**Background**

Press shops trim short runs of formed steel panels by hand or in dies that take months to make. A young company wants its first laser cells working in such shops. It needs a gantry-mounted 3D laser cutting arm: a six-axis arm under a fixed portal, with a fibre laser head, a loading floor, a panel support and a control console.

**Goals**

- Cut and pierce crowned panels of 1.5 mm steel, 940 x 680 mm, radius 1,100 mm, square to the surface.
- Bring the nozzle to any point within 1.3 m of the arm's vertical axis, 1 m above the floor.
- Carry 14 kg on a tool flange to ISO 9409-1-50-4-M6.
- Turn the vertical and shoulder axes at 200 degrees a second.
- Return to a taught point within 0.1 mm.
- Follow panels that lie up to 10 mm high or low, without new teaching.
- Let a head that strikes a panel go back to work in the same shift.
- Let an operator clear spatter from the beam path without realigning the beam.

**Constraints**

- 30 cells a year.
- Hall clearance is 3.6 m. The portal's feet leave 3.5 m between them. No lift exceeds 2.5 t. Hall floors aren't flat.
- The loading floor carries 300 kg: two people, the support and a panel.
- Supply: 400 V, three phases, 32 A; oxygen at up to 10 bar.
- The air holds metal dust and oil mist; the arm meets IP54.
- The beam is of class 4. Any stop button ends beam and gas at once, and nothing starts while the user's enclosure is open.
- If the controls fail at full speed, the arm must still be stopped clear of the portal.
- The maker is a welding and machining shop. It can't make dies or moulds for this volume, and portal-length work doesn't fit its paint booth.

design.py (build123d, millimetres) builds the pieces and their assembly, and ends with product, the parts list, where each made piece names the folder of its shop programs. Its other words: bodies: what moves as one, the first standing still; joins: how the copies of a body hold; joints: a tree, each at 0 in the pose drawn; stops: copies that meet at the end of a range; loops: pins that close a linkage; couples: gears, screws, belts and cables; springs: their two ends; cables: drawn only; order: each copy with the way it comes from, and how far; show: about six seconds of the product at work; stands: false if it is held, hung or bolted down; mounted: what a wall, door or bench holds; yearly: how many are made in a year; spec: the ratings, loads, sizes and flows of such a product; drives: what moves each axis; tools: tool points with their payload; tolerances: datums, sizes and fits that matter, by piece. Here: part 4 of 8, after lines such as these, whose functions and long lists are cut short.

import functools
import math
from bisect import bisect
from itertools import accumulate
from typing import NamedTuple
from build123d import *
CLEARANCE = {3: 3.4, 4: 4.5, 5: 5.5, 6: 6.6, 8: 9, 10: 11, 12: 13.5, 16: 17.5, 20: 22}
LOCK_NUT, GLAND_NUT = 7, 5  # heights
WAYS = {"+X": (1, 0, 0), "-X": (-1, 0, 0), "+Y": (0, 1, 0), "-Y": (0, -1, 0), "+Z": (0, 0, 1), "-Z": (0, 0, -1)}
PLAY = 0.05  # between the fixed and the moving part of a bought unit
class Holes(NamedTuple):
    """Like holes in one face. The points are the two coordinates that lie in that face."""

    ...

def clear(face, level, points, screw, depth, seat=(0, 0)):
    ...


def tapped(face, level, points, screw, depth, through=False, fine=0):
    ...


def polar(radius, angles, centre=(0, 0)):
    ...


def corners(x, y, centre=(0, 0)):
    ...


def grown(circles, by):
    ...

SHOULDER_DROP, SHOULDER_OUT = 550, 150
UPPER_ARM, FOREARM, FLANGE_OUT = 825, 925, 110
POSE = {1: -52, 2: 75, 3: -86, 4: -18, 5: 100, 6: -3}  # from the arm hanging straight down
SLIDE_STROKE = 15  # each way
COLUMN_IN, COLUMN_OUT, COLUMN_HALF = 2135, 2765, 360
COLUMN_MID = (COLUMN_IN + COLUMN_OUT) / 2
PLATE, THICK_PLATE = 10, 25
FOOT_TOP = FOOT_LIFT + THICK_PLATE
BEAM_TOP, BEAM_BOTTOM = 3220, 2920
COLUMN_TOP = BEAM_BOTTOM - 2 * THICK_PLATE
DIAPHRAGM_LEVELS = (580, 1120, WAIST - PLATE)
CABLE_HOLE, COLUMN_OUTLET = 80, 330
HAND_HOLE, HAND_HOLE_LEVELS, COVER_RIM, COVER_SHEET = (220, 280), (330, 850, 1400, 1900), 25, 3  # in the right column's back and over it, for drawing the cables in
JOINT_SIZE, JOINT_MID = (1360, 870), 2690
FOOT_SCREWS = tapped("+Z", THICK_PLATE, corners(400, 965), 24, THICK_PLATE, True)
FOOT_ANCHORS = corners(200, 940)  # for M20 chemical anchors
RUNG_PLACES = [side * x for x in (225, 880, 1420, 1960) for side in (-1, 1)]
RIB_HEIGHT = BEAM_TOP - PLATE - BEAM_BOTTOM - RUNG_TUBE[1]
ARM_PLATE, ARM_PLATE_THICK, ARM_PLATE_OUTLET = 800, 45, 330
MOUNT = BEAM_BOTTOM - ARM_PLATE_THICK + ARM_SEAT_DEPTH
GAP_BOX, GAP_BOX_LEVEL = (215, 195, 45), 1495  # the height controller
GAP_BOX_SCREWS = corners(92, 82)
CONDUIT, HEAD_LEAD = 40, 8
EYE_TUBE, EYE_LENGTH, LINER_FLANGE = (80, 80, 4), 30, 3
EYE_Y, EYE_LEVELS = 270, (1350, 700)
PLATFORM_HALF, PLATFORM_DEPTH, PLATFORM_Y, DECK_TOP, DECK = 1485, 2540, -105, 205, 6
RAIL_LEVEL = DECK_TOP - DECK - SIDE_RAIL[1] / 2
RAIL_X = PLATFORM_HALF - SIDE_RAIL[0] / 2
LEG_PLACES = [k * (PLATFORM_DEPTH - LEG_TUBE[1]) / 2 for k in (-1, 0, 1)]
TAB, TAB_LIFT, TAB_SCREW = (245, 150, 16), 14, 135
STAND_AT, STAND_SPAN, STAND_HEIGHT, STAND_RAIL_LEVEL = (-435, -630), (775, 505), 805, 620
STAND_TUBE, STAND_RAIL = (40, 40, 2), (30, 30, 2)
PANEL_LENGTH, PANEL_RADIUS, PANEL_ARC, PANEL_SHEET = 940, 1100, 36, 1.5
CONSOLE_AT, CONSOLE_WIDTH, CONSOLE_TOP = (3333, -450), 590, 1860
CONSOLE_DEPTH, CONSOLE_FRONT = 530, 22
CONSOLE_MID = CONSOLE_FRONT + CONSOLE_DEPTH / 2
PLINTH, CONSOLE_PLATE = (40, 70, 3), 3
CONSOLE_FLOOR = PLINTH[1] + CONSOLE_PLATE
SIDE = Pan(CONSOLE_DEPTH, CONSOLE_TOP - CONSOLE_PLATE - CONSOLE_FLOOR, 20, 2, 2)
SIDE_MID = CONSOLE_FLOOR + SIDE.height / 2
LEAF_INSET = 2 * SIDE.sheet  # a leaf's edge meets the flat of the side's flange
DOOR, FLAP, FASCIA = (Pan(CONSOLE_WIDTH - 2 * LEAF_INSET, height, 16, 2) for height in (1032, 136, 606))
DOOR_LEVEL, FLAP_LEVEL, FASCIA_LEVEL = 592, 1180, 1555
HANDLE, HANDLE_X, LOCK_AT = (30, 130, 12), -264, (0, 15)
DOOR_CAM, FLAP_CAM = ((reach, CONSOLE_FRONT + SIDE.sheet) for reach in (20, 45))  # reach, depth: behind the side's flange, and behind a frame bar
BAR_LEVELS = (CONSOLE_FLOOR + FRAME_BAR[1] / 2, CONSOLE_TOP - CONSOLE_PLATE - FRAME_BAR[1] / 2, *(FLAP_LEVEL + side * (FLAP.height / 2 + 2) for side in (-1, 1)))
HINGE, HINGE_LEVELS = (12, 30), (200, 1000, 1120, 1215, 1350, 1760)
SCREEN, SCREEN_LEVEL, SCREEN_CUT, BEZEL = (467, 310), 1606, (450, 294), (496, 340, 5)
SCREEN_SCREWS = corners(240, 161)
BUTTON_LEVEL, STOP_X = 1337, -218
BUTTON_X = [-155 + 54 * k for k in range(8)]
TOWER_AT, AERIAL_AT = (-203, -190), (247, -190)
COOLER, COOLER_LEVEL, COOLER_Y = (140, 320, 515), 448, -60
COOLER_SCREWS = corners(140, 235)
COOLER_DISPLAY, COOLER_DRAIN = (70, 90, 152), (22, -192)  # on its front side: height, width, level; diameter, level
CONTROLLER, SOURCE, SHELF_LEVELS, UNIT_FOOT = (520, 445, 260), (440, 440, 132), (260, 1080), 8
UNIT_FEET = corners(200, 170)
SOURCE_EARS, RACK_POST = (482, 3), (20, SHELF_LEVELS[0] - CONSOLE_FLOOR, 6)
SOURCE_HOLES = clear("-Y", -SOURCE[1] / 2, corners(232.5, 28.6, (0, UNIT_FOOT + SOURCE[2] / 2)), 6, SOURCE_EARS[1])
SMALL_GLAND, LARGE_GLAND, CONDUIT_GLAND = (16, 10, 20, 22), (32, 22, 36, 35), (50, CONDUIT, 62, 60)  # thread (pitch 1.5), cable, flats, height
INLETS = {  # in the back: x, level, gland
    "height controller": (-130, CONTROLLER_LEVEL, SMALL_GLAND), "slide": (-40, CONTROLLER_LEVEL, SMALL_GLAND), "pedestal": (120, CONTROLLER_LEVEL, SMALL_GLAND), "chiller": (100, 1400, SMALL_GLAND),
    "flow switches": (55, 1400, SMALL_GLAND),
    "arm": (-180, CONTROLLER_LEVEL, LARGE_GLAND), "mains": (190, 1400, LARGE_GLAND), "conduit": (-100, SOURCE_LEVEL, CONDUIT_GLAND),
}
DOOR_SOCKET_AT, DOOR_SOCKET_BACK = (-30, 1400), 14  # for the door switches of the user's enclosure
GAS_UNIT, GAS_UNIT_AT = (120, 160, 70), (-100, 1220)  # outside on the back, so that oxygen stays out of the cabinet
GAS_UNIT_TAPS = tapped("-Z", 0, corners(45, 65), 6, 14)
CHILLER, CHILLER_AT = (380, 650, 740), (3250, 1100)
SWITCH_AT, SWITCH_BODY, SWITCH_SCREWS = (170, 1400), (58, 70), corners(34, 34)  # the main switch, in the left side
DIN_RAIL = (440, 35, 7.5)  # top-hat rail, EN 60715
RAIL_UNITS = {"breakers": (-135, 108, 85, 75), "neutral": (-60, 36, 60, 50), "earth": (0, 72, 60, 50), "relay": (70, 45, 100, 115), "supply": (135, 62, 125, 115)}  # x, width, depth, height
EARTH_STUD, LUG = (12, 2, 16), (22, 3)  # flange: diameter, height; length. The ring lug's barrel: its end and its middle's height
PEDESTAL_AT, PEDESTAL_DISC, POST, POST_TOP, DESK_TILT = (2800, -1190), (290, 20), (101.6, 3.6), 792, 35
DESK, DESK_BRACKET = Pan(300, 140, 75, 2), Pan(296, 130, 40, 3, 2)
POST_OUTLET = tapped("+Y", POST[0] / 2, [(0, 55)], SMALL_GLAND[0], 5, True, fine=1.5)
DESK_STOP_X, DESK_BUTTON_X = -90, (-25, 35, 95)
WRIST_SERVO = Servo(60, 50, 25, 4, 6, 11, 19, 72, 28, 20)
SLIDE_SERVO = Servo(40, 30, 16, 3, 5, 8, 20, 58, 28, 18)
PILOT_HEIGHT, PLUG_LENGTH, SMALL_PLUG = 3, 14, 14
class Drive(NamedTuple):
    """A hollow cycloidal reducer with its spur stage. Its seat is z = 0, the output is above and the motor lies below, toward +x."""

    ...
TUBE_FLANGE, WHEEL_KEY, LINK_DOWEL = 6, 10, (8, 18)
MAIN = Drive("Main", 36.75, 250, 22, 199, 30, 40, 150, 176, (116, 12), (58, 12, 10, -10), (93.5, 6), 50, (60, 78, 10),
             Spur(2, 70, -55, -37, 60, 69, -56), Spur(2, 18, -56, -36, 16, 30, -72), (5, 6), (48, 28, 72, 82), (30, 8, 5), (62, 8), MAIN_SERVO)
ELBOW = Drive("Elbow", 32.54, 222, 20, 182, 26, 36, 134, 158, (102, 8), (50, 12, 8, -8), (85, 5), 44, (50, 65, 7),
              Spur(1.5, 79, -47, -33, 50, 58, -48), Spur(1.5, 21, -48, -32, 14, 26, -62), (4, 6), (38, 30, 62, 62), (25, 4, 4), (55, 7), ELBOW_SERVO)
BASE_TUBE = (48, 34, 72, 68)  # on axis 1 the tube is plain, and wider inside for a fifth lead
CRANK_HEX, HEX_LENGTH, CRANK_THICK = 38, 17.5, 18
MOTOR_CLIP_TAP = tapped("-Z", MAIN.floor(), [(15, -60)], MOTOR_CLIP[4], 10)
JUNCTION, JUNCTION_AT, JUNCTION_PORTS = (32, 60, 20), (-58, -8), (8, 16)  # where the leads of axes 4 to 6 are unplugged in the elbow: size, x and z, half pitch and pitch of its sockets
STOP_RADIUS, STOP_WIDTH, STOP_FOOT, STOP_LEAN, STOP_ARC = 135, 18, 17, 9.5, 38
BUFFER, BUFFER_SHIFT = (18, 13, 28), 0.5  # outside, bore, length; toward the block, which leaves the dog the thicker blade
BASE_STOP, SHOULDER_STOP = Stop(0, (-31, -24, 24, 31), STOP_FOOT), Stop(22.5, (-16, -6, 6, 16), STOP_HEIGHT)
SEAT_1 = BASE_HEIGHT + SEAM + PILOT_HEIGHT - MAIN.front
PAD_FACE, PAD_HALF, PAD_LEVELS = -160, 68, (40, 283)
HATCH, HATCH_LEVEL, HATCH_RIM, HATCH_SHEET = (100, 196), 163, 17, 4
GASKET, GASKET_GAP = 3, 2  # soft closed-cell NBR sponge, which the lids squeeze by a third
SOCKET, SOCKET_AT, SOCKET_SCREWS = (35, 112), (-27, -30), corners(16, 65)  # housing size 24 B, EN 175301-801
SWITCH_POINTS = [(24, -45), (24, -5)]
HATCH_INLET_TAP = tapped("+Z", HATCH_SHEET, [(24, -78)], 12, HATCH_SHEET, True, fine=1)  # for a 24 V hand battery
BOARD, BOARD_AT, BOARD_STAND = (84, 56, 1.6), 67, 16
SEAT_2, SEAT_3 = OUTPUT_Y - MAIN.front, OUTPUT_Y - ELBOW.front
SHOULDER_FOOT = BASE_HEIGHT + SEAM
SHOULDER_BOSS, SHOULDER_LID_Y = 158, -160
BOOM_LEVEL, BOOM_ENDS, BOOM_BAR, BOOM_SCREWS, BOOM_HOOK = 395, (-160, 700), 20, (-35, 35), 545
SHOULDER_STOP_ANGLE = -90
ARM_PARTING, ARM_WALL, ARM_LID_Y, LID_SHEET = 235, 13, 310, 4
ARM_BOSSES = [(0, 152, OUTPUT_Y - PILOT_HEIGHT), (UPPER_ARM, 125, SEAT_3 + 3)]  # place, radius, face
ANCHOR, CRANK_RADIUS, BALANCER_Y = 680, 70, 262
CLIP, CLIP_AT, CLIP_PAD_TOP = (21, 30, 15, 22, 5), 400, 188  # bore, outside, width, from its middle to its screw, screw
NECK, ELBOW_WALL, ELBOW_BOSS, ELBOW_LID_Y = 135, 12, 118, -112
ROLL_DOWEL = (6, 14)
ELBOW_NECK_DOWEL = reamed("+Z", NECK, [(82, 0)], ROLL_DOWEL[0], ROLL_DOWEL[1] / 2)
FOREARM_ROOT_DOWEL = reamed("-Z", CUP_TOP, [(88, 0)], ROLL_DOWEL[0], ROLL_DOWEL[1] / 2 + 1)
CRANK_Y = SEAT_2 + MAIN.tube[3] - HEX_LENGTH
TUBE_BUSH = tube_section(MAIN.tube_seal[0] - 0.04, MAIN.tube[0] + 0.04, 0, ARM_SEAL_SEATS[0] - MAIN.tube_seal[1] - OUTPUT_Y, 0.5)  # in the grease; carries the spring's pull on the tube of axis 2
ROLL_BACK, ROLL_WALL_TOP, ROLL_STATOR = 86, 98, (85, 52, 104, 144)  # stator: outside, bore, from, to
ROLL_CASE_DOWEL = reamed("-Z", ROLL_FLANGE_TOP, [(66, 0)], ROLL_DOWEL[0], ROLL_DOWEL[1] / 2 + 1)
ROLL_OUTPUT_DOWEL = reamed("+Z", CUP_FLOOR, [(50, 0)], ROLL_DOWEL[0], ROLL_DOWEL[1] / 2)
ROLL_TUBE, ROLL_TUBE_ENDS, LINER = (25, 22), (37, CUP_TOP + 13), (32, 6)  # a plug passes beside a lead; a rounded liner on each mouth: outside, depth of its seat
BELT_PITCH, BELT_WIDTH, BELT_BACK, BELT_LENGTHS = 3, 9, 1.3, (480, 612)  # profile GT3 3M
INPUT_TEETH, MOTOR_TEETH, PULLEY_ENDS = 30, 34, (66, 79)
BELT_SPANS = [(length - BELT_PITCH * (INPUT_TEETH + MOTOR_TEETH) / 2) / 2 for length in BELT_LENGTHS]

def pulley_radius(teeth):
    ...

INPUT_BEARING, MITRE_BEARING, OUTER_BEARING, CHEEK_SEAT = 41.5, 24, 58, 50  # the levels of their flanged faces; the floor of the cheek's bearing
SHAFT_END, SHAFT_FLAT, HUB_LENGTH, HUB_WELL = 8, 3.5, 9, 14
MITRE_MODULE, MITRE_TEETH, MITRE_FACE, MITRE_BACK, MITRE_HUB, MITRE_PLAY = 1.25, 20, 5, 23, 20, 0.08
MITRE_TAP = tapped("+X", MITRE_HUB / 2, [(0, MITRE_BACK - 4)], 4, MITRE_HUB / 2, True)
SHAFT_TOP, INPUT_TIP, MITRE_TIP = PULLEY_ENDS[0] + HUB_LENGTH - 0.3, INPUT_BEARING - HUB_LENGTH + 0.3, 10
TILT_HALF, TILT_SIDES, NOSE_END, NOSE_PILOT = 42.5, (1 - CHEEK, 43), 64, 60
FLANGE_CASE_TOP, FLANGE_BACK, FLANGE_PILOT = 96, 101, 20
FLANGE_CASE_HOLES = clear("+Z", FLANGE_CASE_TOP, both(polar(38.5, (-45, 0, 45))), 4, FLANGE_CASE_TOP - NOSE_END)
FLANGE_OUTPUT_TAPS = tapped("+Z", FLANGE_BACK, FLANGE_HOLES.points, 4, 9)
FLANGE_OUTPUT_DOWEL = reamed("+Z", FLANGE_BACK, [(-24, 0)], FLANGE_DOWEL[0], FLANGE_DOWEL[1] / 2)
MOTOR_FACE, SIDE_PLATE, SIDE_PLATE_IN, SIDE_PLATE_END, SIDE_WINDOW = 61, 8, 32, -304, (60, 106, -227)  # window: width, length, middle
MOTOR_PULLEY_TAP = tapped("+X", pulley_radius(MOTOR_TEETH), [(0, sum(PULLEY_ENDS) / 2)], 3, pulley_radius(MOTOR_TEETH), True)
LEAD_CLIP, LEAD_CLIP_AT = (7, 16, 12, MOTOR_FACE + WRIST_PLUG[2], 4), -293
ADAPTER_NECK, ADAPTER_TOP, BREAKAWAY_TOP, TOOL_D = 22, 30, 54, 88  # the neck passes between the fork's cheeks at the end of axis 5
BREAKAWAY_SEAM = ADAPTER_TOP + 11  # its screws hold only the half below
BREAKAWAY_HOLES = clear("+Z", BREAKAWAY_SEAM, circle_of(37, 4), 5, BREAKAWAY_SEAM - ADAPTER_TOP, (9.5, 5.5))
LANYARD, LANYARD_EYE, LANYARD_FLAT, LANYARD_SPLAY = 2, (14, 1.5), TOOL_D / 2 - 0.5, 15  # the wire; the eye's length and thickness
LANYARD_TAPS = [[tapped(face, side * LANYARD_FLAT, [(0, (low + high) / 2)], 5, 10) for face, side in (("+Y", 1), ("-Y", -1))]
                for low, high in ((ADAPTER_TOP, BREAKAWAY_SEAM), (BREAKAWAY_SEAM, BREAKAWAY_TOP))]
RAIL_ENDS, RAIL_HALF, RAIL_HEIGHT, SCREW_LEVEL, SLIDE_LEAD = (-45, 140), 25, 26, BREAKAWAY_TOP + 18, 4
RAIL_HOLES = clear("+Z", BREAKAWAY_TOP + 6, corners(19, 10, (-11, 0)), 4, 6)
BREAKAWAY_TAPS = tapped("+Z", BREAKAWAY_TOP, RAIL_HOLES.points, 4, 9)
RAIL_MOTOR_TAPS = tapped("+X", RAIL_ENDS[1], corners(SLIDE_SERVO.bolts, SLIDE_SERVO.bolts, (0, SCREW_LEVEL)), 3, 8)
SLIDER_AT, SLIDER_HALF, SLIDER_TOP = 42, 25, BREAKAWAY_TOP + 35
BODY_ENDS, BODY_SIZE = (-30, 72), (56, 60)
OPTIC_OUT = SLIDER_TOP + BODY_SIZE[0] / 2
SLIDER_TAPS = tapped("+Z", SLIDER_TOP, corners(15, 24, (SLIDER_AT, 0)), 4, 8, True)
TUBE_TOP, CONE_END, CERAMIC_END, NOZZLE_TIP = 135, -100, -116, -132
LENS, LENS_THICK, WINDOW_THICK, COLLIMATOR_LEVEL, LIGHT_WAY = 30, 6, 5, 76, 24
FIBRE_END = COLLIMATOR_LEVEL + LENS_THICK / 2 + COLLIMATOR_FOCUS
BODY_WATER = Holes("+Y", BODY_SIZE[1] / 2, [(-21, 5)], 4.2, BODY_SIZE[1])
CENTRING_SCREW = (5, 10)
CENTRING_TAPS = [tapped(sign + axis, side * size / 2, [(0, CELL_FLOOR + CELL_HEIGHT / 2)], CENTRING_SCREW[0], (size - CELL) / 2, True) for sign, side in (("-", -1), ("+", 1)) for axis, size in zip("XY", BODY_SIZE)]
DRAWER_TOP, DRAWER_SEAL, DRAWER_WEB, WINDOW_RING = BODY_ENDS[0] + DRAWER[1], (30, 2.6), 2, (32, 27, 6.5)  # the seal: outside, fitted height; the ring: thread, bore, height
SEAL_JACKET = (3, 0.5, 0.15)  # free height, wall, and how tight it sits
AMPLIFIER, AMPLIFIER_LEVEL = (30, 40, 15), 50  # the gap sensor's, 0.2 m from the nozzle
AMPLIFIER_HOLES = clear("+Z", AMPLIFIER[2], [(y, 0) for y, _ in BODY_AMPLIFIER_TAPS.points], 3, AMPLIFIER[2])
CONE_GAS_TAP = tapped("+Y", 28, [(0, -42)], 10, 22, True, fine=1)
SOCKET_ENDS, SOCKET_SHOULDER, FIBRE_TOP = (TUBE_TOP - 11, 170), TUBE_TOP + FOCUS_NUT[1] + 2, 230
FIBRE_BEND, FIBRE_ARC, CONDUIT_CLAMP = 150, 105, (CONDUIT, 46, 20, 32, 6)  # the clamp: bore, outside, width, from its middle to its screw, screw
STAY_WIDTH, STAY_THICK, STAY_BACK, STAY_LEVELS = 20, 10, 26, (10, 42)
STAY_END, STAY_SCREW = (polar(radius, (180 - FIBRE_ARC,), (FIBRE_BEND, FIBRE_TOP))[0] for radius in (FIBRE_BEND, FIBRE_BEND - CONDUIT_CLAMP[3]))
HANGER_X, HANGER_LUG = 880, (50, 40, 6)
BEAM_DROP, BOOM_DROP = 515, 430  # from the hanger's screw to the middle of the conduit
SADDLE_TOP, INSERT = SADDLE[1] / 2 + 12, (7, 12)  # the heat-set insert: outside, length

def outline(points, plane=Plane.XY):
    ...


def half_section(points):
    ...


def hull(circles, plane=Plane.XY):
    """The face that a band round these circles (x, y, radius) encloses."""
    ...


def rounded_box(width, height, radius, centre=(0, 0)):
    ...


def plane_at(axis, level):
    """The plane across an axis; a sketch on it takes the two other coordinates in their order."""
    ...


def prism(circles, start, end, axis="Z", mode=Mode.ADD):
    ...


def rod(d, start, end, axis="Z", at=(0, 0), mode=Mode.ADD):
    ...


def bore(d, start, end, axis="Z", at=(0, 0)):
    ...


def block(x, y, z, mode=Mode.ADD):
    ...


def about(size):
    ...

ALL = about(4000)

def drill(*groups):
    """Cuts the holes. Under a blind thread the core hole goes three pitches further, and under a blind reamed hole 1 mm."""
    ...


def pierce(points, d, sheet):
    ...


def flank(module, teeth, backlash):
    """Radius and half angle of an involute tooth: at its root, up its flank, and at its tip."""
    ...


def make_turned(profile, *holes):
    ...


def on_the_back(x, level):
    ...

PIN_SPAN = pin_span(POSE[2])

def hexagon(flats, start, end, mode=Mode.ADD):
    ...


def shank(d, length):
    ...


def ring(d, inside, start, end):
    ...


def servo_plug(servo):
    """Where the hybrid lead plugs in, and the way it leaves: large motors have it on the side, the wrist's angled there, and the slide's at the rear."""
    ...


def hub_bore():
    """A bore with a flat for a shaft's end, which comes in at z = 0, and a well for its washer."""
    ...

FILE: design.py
def make_flange_case():
    pilot = NOSE_PILOT / 2 - 0.02
    return make_turned([(23, NOSE_END - PILOT_HEIGHT), (pilot, NOSE_END - PILOT_HEIGHT, 0.5), (pilot, NOSE_END), (TILT_HALF, NOSE_END, 0.5), (TILT_HALF, FLANGE_CASE_TOP, 0.5),
                        (34.5, FLANGE_CASE_TOP), (34.5, 84), (29 + PLAY, 84), (29 + PLAY, NOSE_END + 2), (23, NOSE_END + 2)], FLANGE_CASE_HOLES)


def make_flange_output():
    rim = FLANGE_CASE_TOP + PLAY
    return make_turned([(27, NOSE_END + 3), (29, NOSE_END + 3), (29, rim), (31.5, rim), (31.5, FLANGE_BACK, 0.5), (FLANGE_PILOT / 2, FLANGE_BACK, 0.3), (FLANGE_PILOT / 2, 84), (27, 84)], FLANGE_OUTPUT_TAPS, FLANGE_OUTPUT_DOWEL)


def toothed_rim(teeth, start, end):
    radius = pulley_radius(teeth)
    rod(2 * radius, start, end)
    with Locations((0, 0, (start + end) / 2)), PolarLocations(radius - 0.3, teeth):
        Cylinder(0.9, end - start, mode=Mode.SUBTRACT)
    for level in (start, end - 1):
        rod(2 * radius + 4, level, level + 1)


def make_input_pulley():
    with BuildPart() as pulley:
        toothed_rim(INPUT_TEETH, 0, PULLEY_ENDS[1] - PULLEY_ENDS[0])
        hub_bore()
    return pulley.part


def make_motor_pulley():
    with BuildPart() as pulley:
        toothed_rim(MOTOR_TEETH, *PULLEY_ENDS)
        bore(WRIST_SERVO.shaft, *PULLEY_ENDS)
        drill(MOTOR_PULLEY_TAP)
    return pulley.part


def make_belt(span):
    """Its back only: the teeth that lie in the pulleys' grooves are left off."""
    inside, middle = [(0, 0, pulley_radius(INPUT_TEETH)), (0, span, pulley_radius(MOTOR_TEETH))], sum(PULLEY_ENDS) / 2
    with BuildPart() as belt:
        prism(grown(inside, BELT_BACK), middle - BELT_WIDTH / 2, middle + BELT_WIDTH / 2)
        prism(inside, *PULLEY_ENDS, mode=Mode.SUBTRACT)
    return belt.part


def make_mitre_gear():
    """The origin is the apex of the pitch cone, and a tooth lies on +x."""
    pitch = MITRE_MODULE * MITRE_TEETH / 2
    cone = pitch * math.sqrt(2)
    toe = 1 - MITRE_FACE / cone
    rows = flank(MITRE_MODULE, 2 * cone / MITRE_MODULE, MITRE_PLAY / 2)
    half = [polar(r, (a,))[0] for r, a in rows]
    half[0] = (half[0][0] - 0.6, half[0][1])
    section = [(x - cone, side * y) for side in (-1, 1) for x, y in half[::-side]]
    ends = [outline([(x * k, y * k) for x, y in section], Plane((pitch * k, 0, pitch * k), x_dir=(1, 0, -1), z_dir=(1, 0, 1))) for k in (toe + 0.005, 0.995)]
    dip = 1.25 * MITRE_MODULE / math.sqrt(2)
    heel = (pitch - dip, pitch + dip)
    tooth = Solid.make_loft([end.wire() for end in ends], ruled=True)
    with BuildPart() as gear:
        revolve(half_section([(SHAFT_END / 2, MITRE_TIP + 1), (heel[0] * toe - 1.2, MITRE_TIP + 1), (heel[0] * toe, heel[1] * toe), heel, (MITRE_HUB / 2, 15), (MITRE_HUB / 2, MITRE_BACK), (SHAFT_END / 2, MITRE_BACK)]), Axis.Z)
        with PolarLocations(0, MITRE_TEETH):
            add(tooth)
        drill(MITRE_TAP)
    return gear.part


def make_socket():
    width, height = SOCKET
    with BuildPart() as socket:
        prism(rounded_box(width + 8, height + 28, 4), 0, 4)
        prism(rounded_box(width - 1, height - 1, 3), -22, 24)
        pierce(SOCKET_SCREWS, CLEARANCE[4], 4)
    return socket.part


HOOD_TOP = 72


def make_hood():
    width, height = SOCKET
    with BuildPart() as hood:
        loft([hull(rounded_box(width + 8, height + 8, 5), plane_at("Z", 8)), hull(rounded_box(width + 2, height - 8, 8), plane_at("Z", HOOD_TOP - 12))])
        rod(32, HOOD_TOP - 12, HOOD_TOP)
        prism(rounded_box(width - 1, height - 1, 3), 8, 24, mode=Mode.SUBTRACT)
    return hood.part


# ---------------------------------------------------------------- bought units of the head


BREAKAWAY_CONE = [(8, BREAKAWAY_SEAM), (5, BREAKAWAY_SEAM + 3), (0, BREAKAWAY_SEAM + 3)]


def make_coupling_half(profile, *holes):
    with BuildPart() as half:
        revolve(half_section(profile), Axis.Z)
        block(ALL, about(2 * LANYARD_FLAT), ALL, Mode.INTERSECT)
        drill(*holes)
    return half.part


def make_breakaway():
    return make_coupling_half([(0, ADAPTER_TOP - 3), (14.98, ADAPTER_TOP - 3, 0.5), (14.98, ADAPTER_TOP), (TOOL_D / 2, ADAPTER_TOP, 0.5), (TOOL_D / 2, BREAKAWAY_SEAM, 1), *BREAKAWAY_CONE], BREAKAWAY_HOLES, *LANYARD_TAPS[0])


def make_breakaway_plate():
    """Magnets hold it; the screws of the other half go in through it."""
    ways = Holes("+Z", BREAKAWAY_TOP, BREAKAWAY_HOLES.points, BREAKAWAY_HOLES.seat[0], BREAKAWAY_TOP - BREAKAWAY_SEAM)
    return make_coupling_half([*BREAKAWAY_CONE[::-1], (TOOL_D / 2, BREAKAWAY_SEAM, 1), (TOOL_D / 2, BREAKAWAY_TOP, 1), (0, BREAKAWAY_TOP)], ways, BREAKAWAY_TAPS, *LANYARD_TAPS[1])


def make_amplifier():
    with BuildPart() as amplifier:
        prism(rounded_box(*AMPLIFIER[:2], 3), 0, AMPLIFIER[2])
        chamfer(amplifier.edges().group_by(Axis.Z)[-1], 1)
        drill(AMPLIFIER_HOLES)
    return amplifier.part


CHANNEL, MOTOR_BLOCK = 32, RAIL_ENDS[1] - 47


def make_slide_rail():
    floor, top = RAIL_HOLES.level, BREAKAWAY_TOP + RAIL_HEIGHT
    with BuildPart() as rail:
        block(RAIL_ENDS, about(2 * RAIL_HALF), (BREAKAWAY_TOP, top))
        block((MOTOR_BLOCK, RAIL_ENDS[1]), about(2 * RAIL_HALF), (BREAKAWAY_TOP, SCREW_LEVEL + 20))
        block((RAIL_ENDS[0] + 8, MOTOR_BLOCK), about(CHANNEL), (floor, top), Mode.SUBTRACT)
        block((RAIL_ENDS[0] + 8, MOTOR_BLOCK), about(CHANNEL + 4), (SCREW_LEVEL - 2, SCREW_LEVEL + 2), Mode.SUBTRACT)
        for way in (-1, 1):  # end stops
            block(sorted(SLIDER_AT + way * (SLIDER_HALF + SLIDE_STROKE + k) for k in (0, 4)), about(8), (floor, SCREW_LEVEL - 4.5))
        for d, start in ((8 + 2 * PLAY, RAIL_ENDS[0] + 2), (22, MOTOR_BLOCK + 12), (SLIDE_SERVO.pilot, RAIL_ENDS[1] - PILOT_HEIGHT)):
            bore(d, start, RAIL_ENDS[1], "X", (0, SCREW_LEVEL))
        drill(RAIL_HOLES, RAIL_MOTOR_TAPS)
    return rail.part


def make_slide_screw():
    """With its coupling; it lies as the motor's rotor does."""
    length, coupling = RAIL_ENDS[1] - RAIL_ENDS[0] - 2 - PLAY, RAIL_ENDS[1] - MOTOR_BLOCK - 12 - PLAY
    with BuildPart() as screw:
        revolve(half_section([(4, 5), (9.5, 5), (9.5, coupling), (4, coupling), (4, length), (0, length), (0, SLIDE_SERVO.reach), (4, SLIDE_SERVO.reach)]), Axis.Z)
        block((3, 5), about(6), (5, SLIDE_SERVO.reach))
    return screw.part


def make_slider():
    span, top = (SLIDER_AT - SLIDER_HALF, SLIDER_AT + SLIDER_HALF), SLIDER_TOP - SLIDER_TAPS.depth
    with BuildPart() as slider:
        block(span, about(CHANNEL - 2 * PLAY), (SCREW_LEVEL - 7, top))
        block(span, about(CHANNEL + 4 - 2 * PLAY), (SCREW_LEVEL - 2 + PLAY, SCREW_LEVEL + 2 - PLAY))
        block(span, about(BODY_SIZE[1]), (top, SLIDER_TOP))
        bore(8 + 2 * PLAY, *span, "X", (0, SCREW_LEVEL))
        drill(SLIDER_TAPS)
    return slider.part


def make_drawer_seal():
    """A jacket that opens toward the gas, at its free height; the spring inside it is left out."""
    (d, seat), (height, wall, tight) = DRAWER_SEAL, SEAL_JACKET
    top, inside, outside = BODY_ENDS[0] + seat, LIGHT_WAY / 2, (d + tight) / 2
    return make_turned([(inside, top - height), (outside, top - height, 0.4), (outside, top, 0.3), (inside, top), (inside, top - wall), (outside - 2 * wall, top - wall),
                        (outside - 2 * wall, top - height + wall), (inside, top - height + wall)])


def make_window_ring():
    d, inside, height = WINDOW_RING
    with BuildPart() as piece:
        add(ring(d, inside, 0, height))
        block(about(d - 1.5), about(1.2), (height - 0.8, height), Mode.SUBTRACT)  # for its key
    return piece.part


def make_lanyard_eye():
    length, thickness = LANYARD_EYE
    with BuildPart() as eye:
        prism([(0, 0, 5), (length - 5, 0, 1.5)], 0, thickness)
        rod(2 * LANYARD, length / 2, length, "X", (0, LANYARD + 0.2))
        bore(CLEARANCE[5], 0, thickness)
    return eye.part


def make_ceramic():
    return make_turned([(5.5, CERAMIC_END), (10.9, CERAMIC_END), (10.9, CONE_END - 6), (13, CONE_END - 6), (13, CONE_END), (5.98, CONE_END), (5.98, CONE_END + 4, 0.3), (4, CONE_END + 4), (4, CERAMIC_END + 8), (5.5, CERAMIC_END + 8)])


def make_fibre_socket():
    low, top = SOCKET_ENDS
    return make_turned([(6, low), (10, low, 0.5), (10, SOCKET_SHOULDER), (18, SOCKET_SHOULDER, 1), (18, top, 2), (8, top), (8, FIBRE_END), (6, FIBRE_END)])


def make_fibre_plug():
    return make_turned([(0, FIBRE_END), (8, FIBRE_END), (8, SOCKET_ENDS[1]), (13, SOCKET_ENDS[1]), (13, FIBRE_TOP - 30), (CONDUIT / 2, FIBRE_TOP - 10), (CONDUIT / 2, FIBRE_TOP), (0, FIBRE_TOP)])


def make_fitting(thread, reach, hose):
    """A push-in elbow; the hose leaves along +y."""
    level = hose + 2
    with BuildPart() as fitting:
        revolve(half_section([*shank(thread, reach), (hose / 2 + 3, 0), (hose / 2 + 3, level + hose / 2 + 3, 2), (0, level + hose / 2 + 3)]), Axis.Z)
        rod(hose + 4, 0, 2 * hose + 2, "Y", (0, level))
        bore(thread / 2, -reach, level)
        bore(thread / 2, 0, 2 * hose + 2, "Y", (0, level))
    return fitting.part


def make_hanger(drop):
    """A spring balancer; the origin is the hole in its lug. Its wire, which pays out and swings, is one with its drum."""
    end = SADDLE_TOP - drop
    with BuildPart() as hanger:
        block(about(18), (-4, 0), (-90, 10))
        rod(80, -16, 16, "X", (-2, -122))
        rod(3, end + 60, -150, at=(0, -2))
        rod(11, end, end + 60, at=(0, -2))
        rod(6, end - 10, end, at=(0, -2))
        bore(CLEARANCE[6], -4, 0, "Y")
    return hanger.part


# ---------------------------------------------------------------- bought units of the console

PANEL_NECK = [(0, -42), (10, -42), (10, -16), (11, -16), (11, 0)]  # M22 x 1, behind the panel
SPINDLE, LOCK_HEIGHT, CAM_THICK, CAM_RAMP = 10, 5, 5, (7, 4)
LOCK_NECK = [(SPINDLE / 2 + PLAY, -16), (11, -16), (11, 0)]
TOWER_POLE, TOWER_LAMP, TOWER_D = 150, 62, 62


def make_button():
    return make_turned([*PANEL_NECK, (14.5, 0), (14.5, 9, 1), (11.5, 9), (11.5, 11, 1), (0, 11)])


def make_stop_button():
    return make_turned([*PANEL_NECK, (11, 1), (14.5, 1), (14.5, 18), (20, 18), (20, 30, 5), (0, 30)])


def make_selector():
    with BuildPart() as selector:
        revolve(half_section([*PANEL_NECK, (14.5, 0), (14.5, 9, 1), (0, 9)]), Axis.Z)
        block(about(6), about(26), (9, 22))
    return selector.part


def make_handle():
    with BuildPart() as handle:
        revolve(half_section([*LOCK_NECK, (LOCK_NECK[0][0], 0)]), Axis.Z)
        prism(rounded_box(*HANDLE[:2], 8), 0, HANDLE[2] / 2)
        bore(SPINDLE + 2 * PLAY, *ALL)
    return handle.part


def cam_tap(cam):
    return tapped("-Z", -cam[1], [(0, 0)], 4, 8)


def spindle_profile(cam, top):
    """With the collar that keeps it in its neck."""
    return [(0, -cam[1]), (8, -cam[1]), (8, LOCK_NECK[0][1] - PLAY), (SPINDLE / 2, LOCK_NECK[0][1] - PLAY), (SPINDLE / 2, top), (0, top)]


def make_handle_lever():
    with BuildPart() as lever:
        revolve(half_section(spindle_profile(DOOR_CAM, HANDLE[2])), Axis.Z)
        prism(rounded_box(HANDLE[0] - 10, HANDLE[1] - 14, 6), HANDLE[2] / 2 + PLAY, HANDLE[2])
        drill(cam_tap(DOOR_CAM))
    return lever.part


def make_cam(cam):
    """Its ramp draws the leaf onto the seal. Its screw clamps it to the spindle; the square that drives it is left off."""
    reach, depth = cam
    with BuildPart() as piece:
        prism([(0, 0, 8), (-reach, 0, 7)], -depth - CAM_THICK, -depth)
        for side in (-1, 1):
            ramp = [(side * (8 - CAM_RAMP[0]), -depth), (side * 8, -depth), (side * 8, -depth - CAM_RAMP[1])]
            extrude(outline(ramp, plane_at("X", -9)), reach, dir=WAYS["-X"], mode=Mode.SUBTRACT)
        bore(CLEARANCE[4], *ALL)
    return piece.part


def make_flap_lock():
    return make_turned([*LOCK_NECK, (14, 0), (14, LOCK_HEIGHT, 2), (8, LOCK_HEIGHT), (8, 2), (LOCK_NECK[0][0], 2)])


def make_lock_barrel():
    with BuildPart() as barrel:
        revolve(half_section(spindle_profile(FLAP_CAM, LOCK_HEIGHT)), Axis.Z)
        rod(16 - 2 * PLAY, 2 + PLAY, LOCK_HEIGHT)
        block(about(8), about(2), (0, LOCK_HEIGHT), Mode.SUBTRACT)
        drill(cam_tap(FLAP_CAM))
    return barrel.part


def make_hinge_half(way):
    """way: 1 for the half on the door, -1 for the half with the pin, on the cabinet."""
    d, length = HINGE
    with BuildPart() as half:
        rod(d, 0, way * length)
        block((-d / 2 - 1, -2), sorted((0, -way * 15)), sorted((0, way * length)))
        if way > 0:
            block((-d / 2 - 1 - LEAF_INSET, -2), (-17, -9), (0, length))
        rod(6 + PLAY * (way + 1), 0, length - 6, mode=Mode.SUBTRACT if way > 0 else Mode.ADD)
    return half.part


def make_monitor():
    with BuildPart() as monitor:
        prism(rounded_box(*BEZEL[:2], 6), 0, BEZEL[2])
        prism(rounded_box(SCREEN_CUT[0] - 2, SCREEN_CUT[1] - 2, 3), -50, 0)
        block(about(SCREEN[0]), about(SCREEN[1]), (BEZEL[2] - 2, BEZEL[2]), Mode.SUBTRACT)
        pierce(SCREEN_SCREWS, CLEARANCE[4], BEZEL[2])
    return monitor.part


def make_tower_pole():
    return make_turned([*PANEL_NECK, (22, 0), (22, 8, 3), (9, 8), (9, TOWER_POLE - 60), (TOWER_D / 2, TOWER_POLE - 35), (TOWER_D / 2, TOWER_POLE), (0, TOWER_POLE)])


def make_aerial():
    return make_turned([*PANEL_NECK, (14, 0), (14, 8, 2), (6, 8), (4, 72, 1), (0, 72)])


def make_cooler():
    """Its mounting face is z = 0."""
    depth, width, height = COOLER
    with BuildPart() as cooler:
        block(about(width), about(height), (0, depth))
        fillet(cooler.edges().group_by(Axis.Z)[-1], 12)
        with Locations(*((0, side * 130 + 16 * k, depth) for side in (-1, 1) for k in range(-4, 5))):
            Box(width - 80, 7, 6, mode=Mode.SUBTRACT)
        prism(rounded_box(*COOLER_DISPLAY[:2], 4, (COOLER_DISPLAY[2], depth / 2)), -width / 2, 3 - width / 2, "X", Mode.SUBTRACT)
        rod(COOLER_DRAIN[0], -width / 2 - 4, -width / 2, "X", (COOLER_DRAIN[1], depth / 2))
        drill(COOLER_TAPS)
    return cooler.part


COOLER_TAPS = tapped("-Z", 0, COOLER_SCREWS, 6, 14)


def make_rack_unit(size, *holes):
    width, depth, height = size
    with BuildPart() as unit:
        block(about(width), about(depth), (UNIT_FOOT, UNIT_FOOT + height))
        for at in UNIT_FEET:
            rod(30, 0, UNIT_FOOT, at=at)
        with Locations(*((20 * k, -depth / 2, UNIT_FOOT + height / 2) for k in range(-8, 9))):
            Box(8, 6, 0.6 * height, mode=Mode.SUBTRACT)
        drill(*holes)
    return unit.part


def make_laser_source():
    (width, thickness), front = SOURCE_EARS, SOURCE_HOLES.level
    with BuildPart() as source:
        add(make_rack_unit(SOURCE))
        for side in (-1, 1):
            block(sorted((side * SOURCE[0] / 2, side * width / 2)), (front, front + thickness), (UNIT_FOOT, UNIT_FOOT + SOURCE[2]))
        drill(SOURCE_HOLES)
    return source.part


def make_door_socket():
    return make_turned([*shank(SMALL_GLAND[0], DOOR_SOCKET_BACK), (10, 0), (10, 3, 0.5), (7, 3), (7, 14, 1), (0, 14)])


def make_din_rail():
    length, width, height = DIN_RAIL
    half = [(13.5, 0), (13.5, height - 1), (width / 2, height - 1), (width / 2, height), (12.5, height), (12.5, 1)]
    with BuildPart() as rail:
        extrude(outline(half + [(-y, z) for y, z in reversed(half)], Plane.YZ), length / 2, both=True)
        pierce([(x, 0) for x, _ in UNIT_FEET[:2]], CLEARANCE[6], 1)
    return rail.part


def make_rail_unit(name):
    x, width, depth, height = RAIL_UNITS[name]
    with BuildPart() as unit:
        block((x - width / 2, x + width / 2), about(depth), (DIN_RAIL[2] - 3, height))
        block(ALL, about(DIN_RAIL[1]), (DIN_RAIL[2] - 1, DIN_RAIL[2]), Mode.SUBTRACT)
        block(ALL, about(DIN_RAIL[1] - 1.2), (0, DIN_RAIL[2]), Mode.SUBTRACT)
    return unit.part


def make_main_switch():
    d, length = SWITCH_BODY
    with BuildPart() as switch:
        prism(rounded_box(88, 88, 6), 0, BEZEL[2])
        rod(d, -length, 18)
        block(about(14), about(d), (18, 34))
        pierce(SWITCH_SCREWS, CLEARANCE[4], BEZEL[2])
    return switch.part


GAS_PORT_X, GAS_PORT = 30, 18


def make_gas_unit():
    """Its mounting face is z = 0, with its socket through the wall. Inlet and outlet point down."""
    width, height, depth = GAS_UNIT
    with BuildPart() as unit:
        prism(rounded_box(width, height, 6), 0, depth)
        rod(20, -12, 0)
        rod(50, depth, depth + 20, at=(0, 30))  # the gauge
        for x in (-GAS_PORT_X, 0):
            rod(16, -height / 2 - GAS_PORT, 0, "Y", (x, depth / 2))
        drill(GAS_UNIT_TAPS)
    return unit.part


def make_chiller():
    width, depth, height = CHILLER
    with BuildPart() as chiller:
        prism(rounded_box(width, depth, 15), 50, height)
        for at in corners(width / 2 - 40, depth / 2 - 50):
            rod(50, 0, 50, at=at)
        bore(width - 80, height - 8, height)  # the fan's outlet
        with Locations(*((side * width / 2, 0, 140 + 24 * k) for side in (-1, 1) for k in range(12))):
            Box(6, depth - 160, 10, mode=Mode.SUBTRACT)
    return chiller.part


def make_gap_controller():
    width, height, depth = GAP_BOX
    with BuildPart() as box:
        prism(rounded_box(width, height, 22), 0, depth)
        chamfer(box.edges().group_by(Axis.Z)[-1], 5)
        block(about(110), (18, 72), (depth - 2, depth), Mode.SUBTRACT)
        with Locations((0, -36, depth)), GridLocations(28, 22, 5, 4):
            Box(20, 15, 3)
        drill(GAP_BOX_HOLES)
    return box.part


GAP_BOX_HOLES = clear("+Z", GAP_BOX[2], GAP_BOX_SCREWS, 5, GAP_BOX[2], (10, GAP_BOX[2] - 8))


def make_grommet(hole, cable):
    return make_turned([(cable / 2, -6), (hole / 2, -6, 1), (hole / 2, 0), (hole / 2 + 4, 0), (hole / 2 + 4, 5, 1), (cable / 2, 5)])


def gland_reach(gland):
    return 8 if gland is SMALL_GLAND else 12


@functools.cache
def make_gland(gland):
    thread, cable, flats, height = gland
    with BuildPart() as piece:
        revolve(half_section([*shank(thread, gland_reach(gland)), (flats / 2 - 0.5, 0), (flats / 2 - 0.5, height, 2), (0, height)]), Axis.Z)
        hexagon(flats, 0, 4)
        bore(cable, *ALL)
    return piece.part


@functools.cache
def make_gland_nut(gland):
    thread, _, flats, _ = gland
    with BuildPart() as piece:
        hexagon(flats, -GLAND_NUT, 0)
        bore(thread, *ALL)
    return piece.part


def make_earth_stud():
    flange, height, length = EARTH_STUD
    return make_turned([(0, 0), (flange / 2, 0), (flange / 2, height), (3, height), (3, length, 0.6), (0, length)])


def make_earth_lug():
    end, middle = LUG
    with BuildPart() as lug:
        prism([(0, 0, 6), (end - 4, 0, middle)], 0, 1)
        rod(2 * middle, end - 10, end, "X", (0, middle + 0.5))
        bore(6.4, 0, 1)
    return lug.part


def make_mains_plug():
    with BuildPart() as plug:
        rod(70, 0, 90, "Y", (0, 35))
        rod(58, 90, 140, "Y", (0, 35))
    return plug.part


# ---------------------------------------------------------------- where things stand


def frame(origin, x_dir, z_dir):
    return Location(Plane(origin, x_dir=WAYS[x_dir], z_dir=WAYS[z_dir]))


def spot(at, *point):
    return [round(v, 3) for v in (at * Pos(*point)).position]


def heading(at, way):
    return [round(v, 6) for v in (at * Pos(WAYS.get(way, way))).position - at.position]


def meshed(angle, teeth, other_teeth, toward):
    """The angle of a gear that lies in the direction `toward` from one standing at `angle`."""
    return toward + 180 + 180 / other_teeth - (angle - toward) * teeth / other_teeth


WORLD, UPRIGHT, FLIP = Location(), Rot(90, 0, 0), Rot(180, 0, 0)
ENDS = [WORLD, Rot(0, 0, 180)]  # the right and the left end of the portal
PLATFORM = Pos(0, PLATFORM_Y, 0)
TABS = [PLATFORM * end * Pos(RAIL_X, y, TAB_LIFT) for end in ENDS for y in LEG_PLACES]
FEET = [end * Pos(COLUMN_MID + x, y, 0) for end in ENDS for x, y in FOOT_SCREWS.points]
ANCHORS = [end * Pos(COLUMN_MID + x, y, FOOT_TOP) for end in ENDS for x, y in FOOT_ANCHORS]
JOINTS = [end * Pos(JOINT_MID, 0, COLUMN_TOP) for end in ENDS]
RIB_LEVEL = BEAM_TOP - PLATE - RIB_HEIGHT / 2
HAND_COVERS = [*(frame((COLUMN_MID, COLUMN_HALF, level), "-X", "+Y") for level in HAND_HOLE_LEVELS), Pos(COLUMN_MID, 0, BEAM_TOP)]
CABLE_RIBS = [x for x in RUNG_PLACES if x > ARM_PLATE_OUTLET]
CABLE_GROMMETS = [  # slit, in every hole on the way of the arm's cable
    Pos(COLUMN_OUT, 0, COLUMN_OUTLET) * Rot(0, 90, 0), *(Pos(COLUMN_MID, 0, level + PLATE) for level in DIAPHRAGM_LEVELS), Pos(COLUMN_MID, 0, BEAM_BOTTOM),
    *(frame((x - PLATE / 2, 0, RIB_LEVEL), "+Y", "-X") for x in CABLE_RIBS), Pos(ARM_PLATE_OUTLET, 0, BEAM_BOTTOM),
]
STAND = Pos(*STAND_AT, DECK_TOP)
PANEL_DROP = math.sqrt(PANEL_RADIUS**2 - ((STAND_SPAN[1] + STAND_TUBE[1]) / 2) ** 2)
GAP_BOX_AT = Pos(COLUMN_MID, -COLUMN_HALF, GAP_BOX_LEVEL) * UPRIGHT
EYE_OUT = EYE_TUBE[0] / 2
EYES = [Pos(COLUMN_IN + 120, COLUMN_HALF + EYE_OUT, 2250) * Rot(0, 90, 0), *(Pos(COLUMN_OUT + EYE_OUT, EYE_Y, z) for z in EYE_LEVELS)]

CONSOLE = Pos(*CONSOLE_AT, 0)
CABINET = CONSOLE * Pos(0, CONSOLE_MID, 0)
CONSOLE_BACK = CONSOLE_FRONT + CONSOLE_DEPTH
BACK = CONSOLE * frame((0, CONSOLE_BACK, SIDE_MID), "-X", "+Y")
LEFT_SIDE = CABINET * frame((-CONSOLE_WIDTH / 2, 0, SIDE_MID), "+Y", "+X")
RIGHT_SIDE = CABINET * frame((CONSOLE_WIDTH / 2, 0, SIDE_MID), "-Y", "-X")
COOLER_AT = CABINET * frame((CONSOLE_WIDTH / 2, COOLER_Y, COOLER_LEVEL), "+Y", "+X")
SHELF_TOPS = [CABINET * Pos(0, 0, level) for level in (CONSOLE_FLOOR, *(z + CONSOLE_PLATE for z in SHELF_LEVELS))]
DIN_AT = SHELF_TOPS[2] * Pos(0, UNIT_FEET[2][1], 0)
MAIN_SWITCH = CABINET * frame((-CONSOLE_WIDTH / 2, *SWITCH_AT), "-Y", "-X")
GAS_UNIT_PLACE = BACK * Pos(*on_the_back(*GAS_UNIT_AT), SIDE.sheet)
GLANDS = {name: BACK * Pos(*on_the_back(x, level), SIDE.sheet) for name, (x, level, _) in INLETS.items()}
DOOR_SOCKET = BACK * Pos(*on_the_back(*DOOR_SOCKET_AT), SIDE.sheet)
CHILLER_PLACE = Pos(*CHILLER_AT, 0)
PEDESTAL = Pos(*PEDESTAL_AT, 0)
DESK_AT = PEDESTAL * Pos(0, 0, POST_TOP) * Rot(DESK_TILT, 0, 0)
DESK_TOP = DESK_AT * Pos(0, 0, DESK.depth)
POST_GLAND = PEDESTAL * POST_OUTLET.places()[0]


def on_front(x, level):
    return CONSOLE * Pos(x, 0, level) * UPRIGHT


def glands_of(size):
    return [GLANDS[name] for name, inlet in INLETS.items() if inlet[2] is size]


GREEN_BUTTONS = [*(on_front(BUTTON_X[k], BUTTON_LEVEL) for k in (0, 2, 4, 5)), DESK_TOP * Pos(DESK_BUTTON_X[0], 0, 0)]
WHITE_BUTTONS = [*(on_front(BUTTON_X[k], BUTTON_LEVEL) for k in (1, 3, 6, 7)), *(DESK_TOP * Pos(x, 0, 0) for x in DESK_BUTTON_X[1:])]
STOP_BUTTONS = [on_front(STOP_X, BUTTON_LEVEL), DESK_TOP * Pos(DESK_STOP_X, 0, 0)]
HANDLES = [on_front(HANDLE_X, level) for level in (DOOR_LEVEL, FASCIA_LEVEL)]

FLAP_LOCK = on_front(LOCK_AT[0], FLAP_LEVEL + LOCK_AT[1])
CAMS = [(HANDLES[0], DOOR_CAM), (HANDLES[1], DOOR_CAM), (FLAP_LOCK * Rot(0, 0, -90), FLAP_CAM)]
TOWER, AERIAL = (CABINET * Pos(*point, CONSOLE_TOP) for point in (TOWER_AT, AERIAL_AT))
MONITOR = on_front(0, SCREEN_LEVEL)
DOOR_AT, FLAP_AT, FASCIA_AT = (CONSOLE * frame((0, 0, level), "-X", "+Y") for level in (DOOR_LEVEL, FLAP_LEVEL, FASCIA_LEVEL))
FRAME_BARS = [CONSOLE * Pos(0, y, level) * UPRIGHT for y, levels in ((CONSOLE_FRONT + SIDE.sheet, BAR_LEVELS), (CONSOLE_BACK, BAR_LEVELS[:2])) for level in levels]
HINGES = [CONSOLE * Pos(CONSOLE_WIDTH / 2 + HINGE[0] / 2 + 1, CONSOLE_FRONT - 1, level) for level in HINGE_LEVELS]
MAINS_PLUG = CONSOLE * Pos(INLETS["mains"][0], 1500, 0)
EARTH_STUDS = {  # z out of the metal, x toward the wire
    **{leaf: CONSOLE * frame((250, DOOR.sheet, level), way, "+Y") for leaf, level, way in (("door", 980, "+Z"), ("flap", 1135, "+Z"), ("fascia", 1290, "-X"))},
    "back": CABINET * frame((20, CONSOLE_DEPTH / 2, 1500), "-Z", "-Y"),
    "cabinet": SHELF_TOPS[2] * Pos(RAIL_UNITS["earth"][0], -20, 0) * Rot(0, 0, -90),
    "to portal": CABINET * frame((-230, CONSOLE_DEPTH / 2, PLINTH[1] / 2), "-X", "+Y"),
    "to platform": CABINET * frame((-160, CONSOLE_DEPTH / 2, PLINTH[1] / 2), "+X", "+Y"),
    "portal": Pos(COLUMN_OUT + 70, -110, FOOT_TOP),
    "platform": frame((PLATFORM_HALF, 900, RAIL_LEVEL), "-Z", "+X"),
    "pedestal": DESK_AT * Pos(90, 0, DESK_BRACKET.sheet) * Rot(0, 0, 180),
}

BASE = Pos(0, 0, MOUNT) * Rot(0, 180, 0)
SHOULDER = BASE * Rot(0, 0, POSE[1])
ARM = SHOULDER * Pos(SHOULDER_OUT, 0, SHOULDER_DROP) * Rot(0, POSE[2], 0)
ELBOW_AT = ARM * Pos(0, 0, UPPER_ARM) * Rot(0, POSE[3], 0)
FOREARM_AT = ELBOW_AT * Rot(0, 0, POSE[4])
WRIST = FOREARM_AT * Pos(0, 0, FOREARM)
TILT = WRIST * Rot(0, POSE[5], 0)
FLANGE = TILT * Rot(0, 0, POSE[6])
TOOL = FLANGE * Pos(0, 0, FLANGE_OUT)
OPTICS = TOOL * frame((0, 0, OPTIC_OUT), "-Z", "+X")
SLIDE_MOTOR = TOOL * frame((RAIL_ENDS[1], 0, SCREW_LEVEL), "+Z", "-X")

# Axes 1 to 3: the reducer's seat, the same on the link that its output carries, and the motor.
SEATS = [BASE * Pos(0, 0, SEAT_1), SHOULDER * frame((SHOULDER_OUT, SEAT_2, SHOULDER_DROP), "-X", "+Y"), ELBOW_AT * frame((0, SEAT_3, 0), "-Z", "+Y")]
OUTPUTS = [SHOULDER * Pos(0, 0, SEAT_1), ARM * frame((0, SEAT_2, 0), "+X", "+Y"), ARM * frame((0, SEAT_3, UPPER_ARM), "+X", "+Y")]
DRIVES = [MAIN, MAIN, ELBOW]
MOTORS = [seat * Pos(drive.offset(), 0, drive.floor()) for seat, drive in zip(SEATS, DRIVES)]
PINIONS = [seat * Pos(drive.offset(), 0, 0) * Rot(0, 0, meshed(0, drive.wheel.teeth, drive.pinion.teeth, 0)) for seat, drive in zip(SEATS, DRIVES)]
ROTORS = [pinion * Pos(0, 0, drive.floor()) for pinion, drive in zip(PINIONS, DRIVES)]
TUBE_MOUTHS = [seat * Pos(0, 0, drive.floor() - TUBE_FLANGE) for seat, drive in zip(SEATS, DRIVES)]
TUBE_SEALS = [output * Pos(0, 0, drive.front + lift) for output, drive, lift in zip(OUTPUTS, DRIVES, (0, TUBE_BUSH[2][1], 0))]
LINK_DOWELS = [at * Pos(*holes.points[0], holes.level - LINK_DOWEL[1] / 2) for frames, seat in ((SEATS, Drive.case_dowel), (OUTPUTS, Drive.carrier_dowel)) for at, holes in zip(frames, map(seat, DRIVES))]
ROLL_DOWELS = [at * Pos(*holes.points[0], holes.level - ROLL_DOWEL[1] / 2) for at, holes in ((ELBOW_AT, ELBOW_NECK_DOWEL), (ELBOW_AT, ROLL_CASE_DOWEL), (FOREARM_AT, ROLL_OUTPUT_DOWEL), (FOREARM_AT, FOREARM_ROOT_DOWEL))]
STOPS = [BASE_STOP, SHOULDER_STOP]
STOP_BLOCKS = [seat * Rot(0, 0, angle) * Pos(STOP_RADIUS, 0, 0) for seat, angle in zip(SEATS, (180, SHOULDER_STOP_ANGLE))]
BUFFERS = [at * stop.buffer(side) * Pos(0, 0, BUFFER[0] / 2) * UPRIGHT for at, stop in zip(STOP_BLOCKS, STOPS) for side in (-1, 1)]
DOGS = [SHOULDER * frame((STOP_RADIUS, 0, SHOULDER_FOOT), "+X", "-Z"), ARM * frame((0, ARM_BOSSES[0][2], STOP_RADIUS), "+Z", "-Y")]
ROLL_LINERS = [FOREARM_AT * Pos(0, 0, ROLL_TUBE_ENDS[0]) * FLIP, FOREARM_AT * Pos(0, 0, ROLL_TUBE_ENDS[1])]
ROLL_RETAINER_AT = ELBOW_AT * Pos(0, 0, ROLL_WALL_TOP)
JUNCTION_PLACE = ELBOW_AT * frame((JUNCTION_AT[0], SEAT_3 + ELBOW.floor(), JUNCTION_AT[1]), "+X", "-Y")
HARNESS_CLIP = ARM * frame((-CLIP[3], CLIP_PAD_TOP, CLIP_AT), "+X", "+Y")
MOTOR_CLIP_AT = SEATS[1] * frame((*MOTOR_CLIP_TAP.points[0], MAIN.floor()), "-Y", "-Z")

HATCH_AT = BASE * frame((PAD_FACE - GASKET_GAP, 0, HATCH_LEVEL), "-Y", "-X")
HATCH_FACE = HATCH_AT * Pos(0, 0, HATCH_SHEET)
SOCKET_PLACE, BATTERY_INLET = (HATCH_FACE * Pos(*point, 0) for point in (SOCKET_AT, *HATCH_INLET_TAP.points))
SELECTOR, RELEASE = (HATCH_FACE * Pos(*point, 0) for point in SWITCH_POINTS)
BOARD_PLACE = HATCH_FACE * Pos(0, BOARD_AT, -BOARD_STAND) * Rot(0, 180, 0)
SHOULDER_LID = SHOULDER * frame((SHOULDER_OUT, SHOULDER_LID_Y - GASKET_GAP, SHOULDER_DROP), "-X", "-Y")
ELBOW_LID = ELBOW_AT * frame((0, ELBOW_LID_Y - GASKET_GAP, 0), "-Z", "-Y")
ARM_LID = ARM * frame((0, ARM_LID_Y + GASKET_GAP, 0), "-X", "+Y")
MOTOR_LID = Pos(0, 0, BEAM_BOTTOM + GASKET_GAP)
UNDER_LID = Pos(0, 0, -GASKET_GAP)
BOOM = SHOULDER * Pos(0, SHOULDER_LID_Y - BOOM_BAR / 2, BOOM_LEVEL)
HANGERS = [Pos(HANGER_X, 0, BEAM_BOTTOM - HANGER_LUG[0] + HANGER_LUG[1] / 2), BOOM * Pos(BOOM_HOOK, -BOOM_BAR / 2, 0) * Rot(0, 180, 0)]
SADDLES = [hanger * Pos(0, -2, -drop) * Rot(0, 0, swivel) for hanger, drop, swivel in zip(HANGERS, (BEAM_DROP, BOOM_DROP), (20, 30))]
PANEL_NUTS = [  # each with the thickness of its panel
    *((place, FASCIA.sheet) for place in (*GREEN_BUTTONS, *WHITE_BUTTONS, *STOP_BUTTONS, *HANDLES, FLAP_LOCK)),
    (TOWER, CONSOLE_PLATE), (AERIAL, CONSOLE_PLATE), (SELECTOR, HATCH_SHEET), (RELEASE, HATCH_SHEET),
]

CRANK = SHOULDER * frame((SHOULDER_OUT, CRANK_Y, SHOULDER_DROP), "-Z", "+Y")
CRANK_PIN_AT = CRANK * Pos(CRANK_RADIUS, 0, BALANCER_Y - CRANK_Y)
CRANK_RING_AT = SEATS[1] * Pos(0, 0, CRANK_Y + CRANK_THICK - SEAT_2)
ANCHOR_PIN_AT = ARM * frame((0, BALANCER_Y, ANCHOR), "+X", "+Y")
BALANCER_SWING = math.degrees(math.asin(CRANK_RADIUS * math.sin(math.radians(POSE[2])) / PIN_SPAN))
CAN_AT = ARM * Pos(0, BALANCER_Y, ANCHOR) * Rot(0, 180 - BALANCER_SWING, 0)
ROD_AT = CAN_AT * Pos(0, 0, PIN_SPAN) * Rot(0, 180, 0)

# The wrist's two sides, for axes 5 and 6, and its three cartridges.
HALVES = [WRIST, WRIST * Rot(0, 0, 180)]
CHEEKS = [half * frame((0, 0, 0), "+X", "+Y") for half in HALVES]
TILT_OUTPUT = TILT * frame((0, 0, 0), "+X", "+Y")
SLEEVES = [CHEEKS[0], TILT * frame((0, 0, 0), "+X", "-Y"), TILT]
SHAFTS = [CHEEKS[0], CHEEKS[1] * Rot(0, 0, 180 / MITRE_TEETH - 180 - POSE[5]), TILT]
SHAFT_BEARINGS = [place for sleeve, level in zip(SLEEVES, (INPUT_BEARING, MITRE_BEARING, MITRE_BEARING)) for place in (sleeve * Pos(0, 0, level), sleeve * Pos(0, 0, OUTER_BEARING) * FLIP)]
HUBS = [*(shaft * Pos(0, 0, PULLEY_ENDS[0]) for shaft in SHAFTS), SHAFTS[0] * Pos(0, 0, INPUT_BEARING) * FLIP]  # two pulleys, and the wave generators of axes 6 and 5
WRIST_MOTORS = [half * frame((0, MOTOR_FACE, -span), "-Z", "+Y") for half, span in zip(HALVES, BELT_SPANS)]
MOTOR_PULLEYS = [motor * Pos(0, 0, -MOTOR_FACE) for motor in WRIST_MOTORS]
SIDE_PLATES = [WRIST * frame((x, 0, 0), "+Y", "+X") for x in (SIDE_PLATE_IN, -SIDE_PLATE_IN - SIDE_PLATE)]
LEAD_CLIPS = [half * frame((SIDE_PLATE_IN + SIDE_PLATE, 0, LEAD_CLIP_AT), "+Y", "+X") for half in HALVES]
AMPLIFIER_AT = OPTICS * frame((-BODY_SIZE[0] / 2, 0, AMPLIFIER_LEVEL), "-Y", "-X")
CENTRING = [OPTICS * taps.places()[0] * Pos(0, 0, CENTRING_SCREW[1] - taps.depth) for taps in CENTRING_TAPS]
WATER_FITTINGS = [OPTICS * frame((BODY_WATER.points[0][0], side * BODY_WATER.level, BODY_WATER.points[0][1]), x_dir, face) for side, x_dir, face in ((1, "-X", "+Y"), (-1, "+X", "-Y"))]
GAS_FITTING = OPTICS * frame((0, CONE_GAS_TAP.level, CONE_GAS_TAP.points[0][1]), "-X", "+Y")
STAY = OPTICS * frame((STAY_BACK, 0, 0), "-Y", "-X")
CONDUIT_CLAMP_AT = STAY * Pos(*STAY_SCREW, STAY_THICK) * Rot(0, 0, 180 - FIBRE_ARC)
LANYARD_EYES = [  # on each side, the fixed half's and the plate's
    [TOOL * frame(half[k].mouths()[0], "-X", half[k].face) * Rot(0, 0, side * way * LANYARD_SPLAY) for half, way in zip(LANYARD_TAPS, (-1, 1))] for k, side in enumerate((1, -1))
]


def lay(piece, *places):
    return [place * piece for place in places]


def fit(screw, holes, *frames, lift=0):
    """A screw in each of the holes, on each of the frames."""
    return [at * place * Pos(0, 0, lift) * screw for at in frames for place in holes.places()]


def behind_sheet(holes, at):
    """The far mouths of these holes, with z out of them."""
    return [at * place * Pos(0, 0, -holes.depth) * FLIP for place in holes.places()]


def spread(piece, at, points, level=0):
    return [at * Pos(x, y, level) * piece for x, y in points]


def raised(places, *levels):
    return [place * Pos(0, 0, level) for place in places for level in levels]


# ---------------------------------------------------------------- cables


def via(body, at, *stations):
    """Points of a cable's way, each with its heading, given in one frame."""
    return [[body, spot(at, *point), heading(at, tuple(Vector(WAYS.get(way, way)).normalized()))] for point, way in stations]


def fixed(*stations):
    return via("frame", WORLD, *stations)


def lane(stations, across, u, v):
    """The same way moved aside: by u across, as that lies at the last point, and by v square to it."""
    across, before, out = Vector(across), Vector(stations[-1][2]), []
    for body, point, way in reversed(stations):
        way = Vector(way)
        across -= (before + way) * (across.dot(way) / (1 + before.dot(way)))
        out.insert(0, [body, [round(c, 2) for c in Vector(point) + across * u + way.cross(across) * v], list(way)])
        before = way
    return out


def cable(d, *runs, finish="black rubber"):
    return {"d": d, "finish": finish, "through": [station for run in runs for station in run]}


def into_plug(body, motor, size):
    point, way = servo_plug(size)
    return via(body, motor, (point, tuple(-c for c in way)))


LANE, SOCKET_BACK = 4.3, -22
SOCKET_X, SOCKET_Y, SOCKET_Z = PAD_FACE - GASKET_GAP - HATCH_SHEET - SOCKET_BACK, -SOCKET_AT[0], HATCH_LEVEL + SOCKET_AT[1]
TUBE_MOUTH, TUBE_END, ELBOW_MOUTH = SEAT_1 + MAIN.floor() - TUBE_FLANGE, SEAT_1 + BASE_TUBE[3], SEAT_3 + ELBOW.floor() - TUBE_FLANGE
# From the base's grip, all leads lie free for a metre, in the tube and in one slack turn in the shoulder: axis 1 twists them by under 180 degrees a metre.
SLACK_TURN = via("shoulder", SHOULDER, ((36, 20, 428), (0.7, 0.7, 0.15)), ((10, 78, 430), "-X"), ((-108, -5, 432), "-Y"), ((0, -106, 432), "+X"))
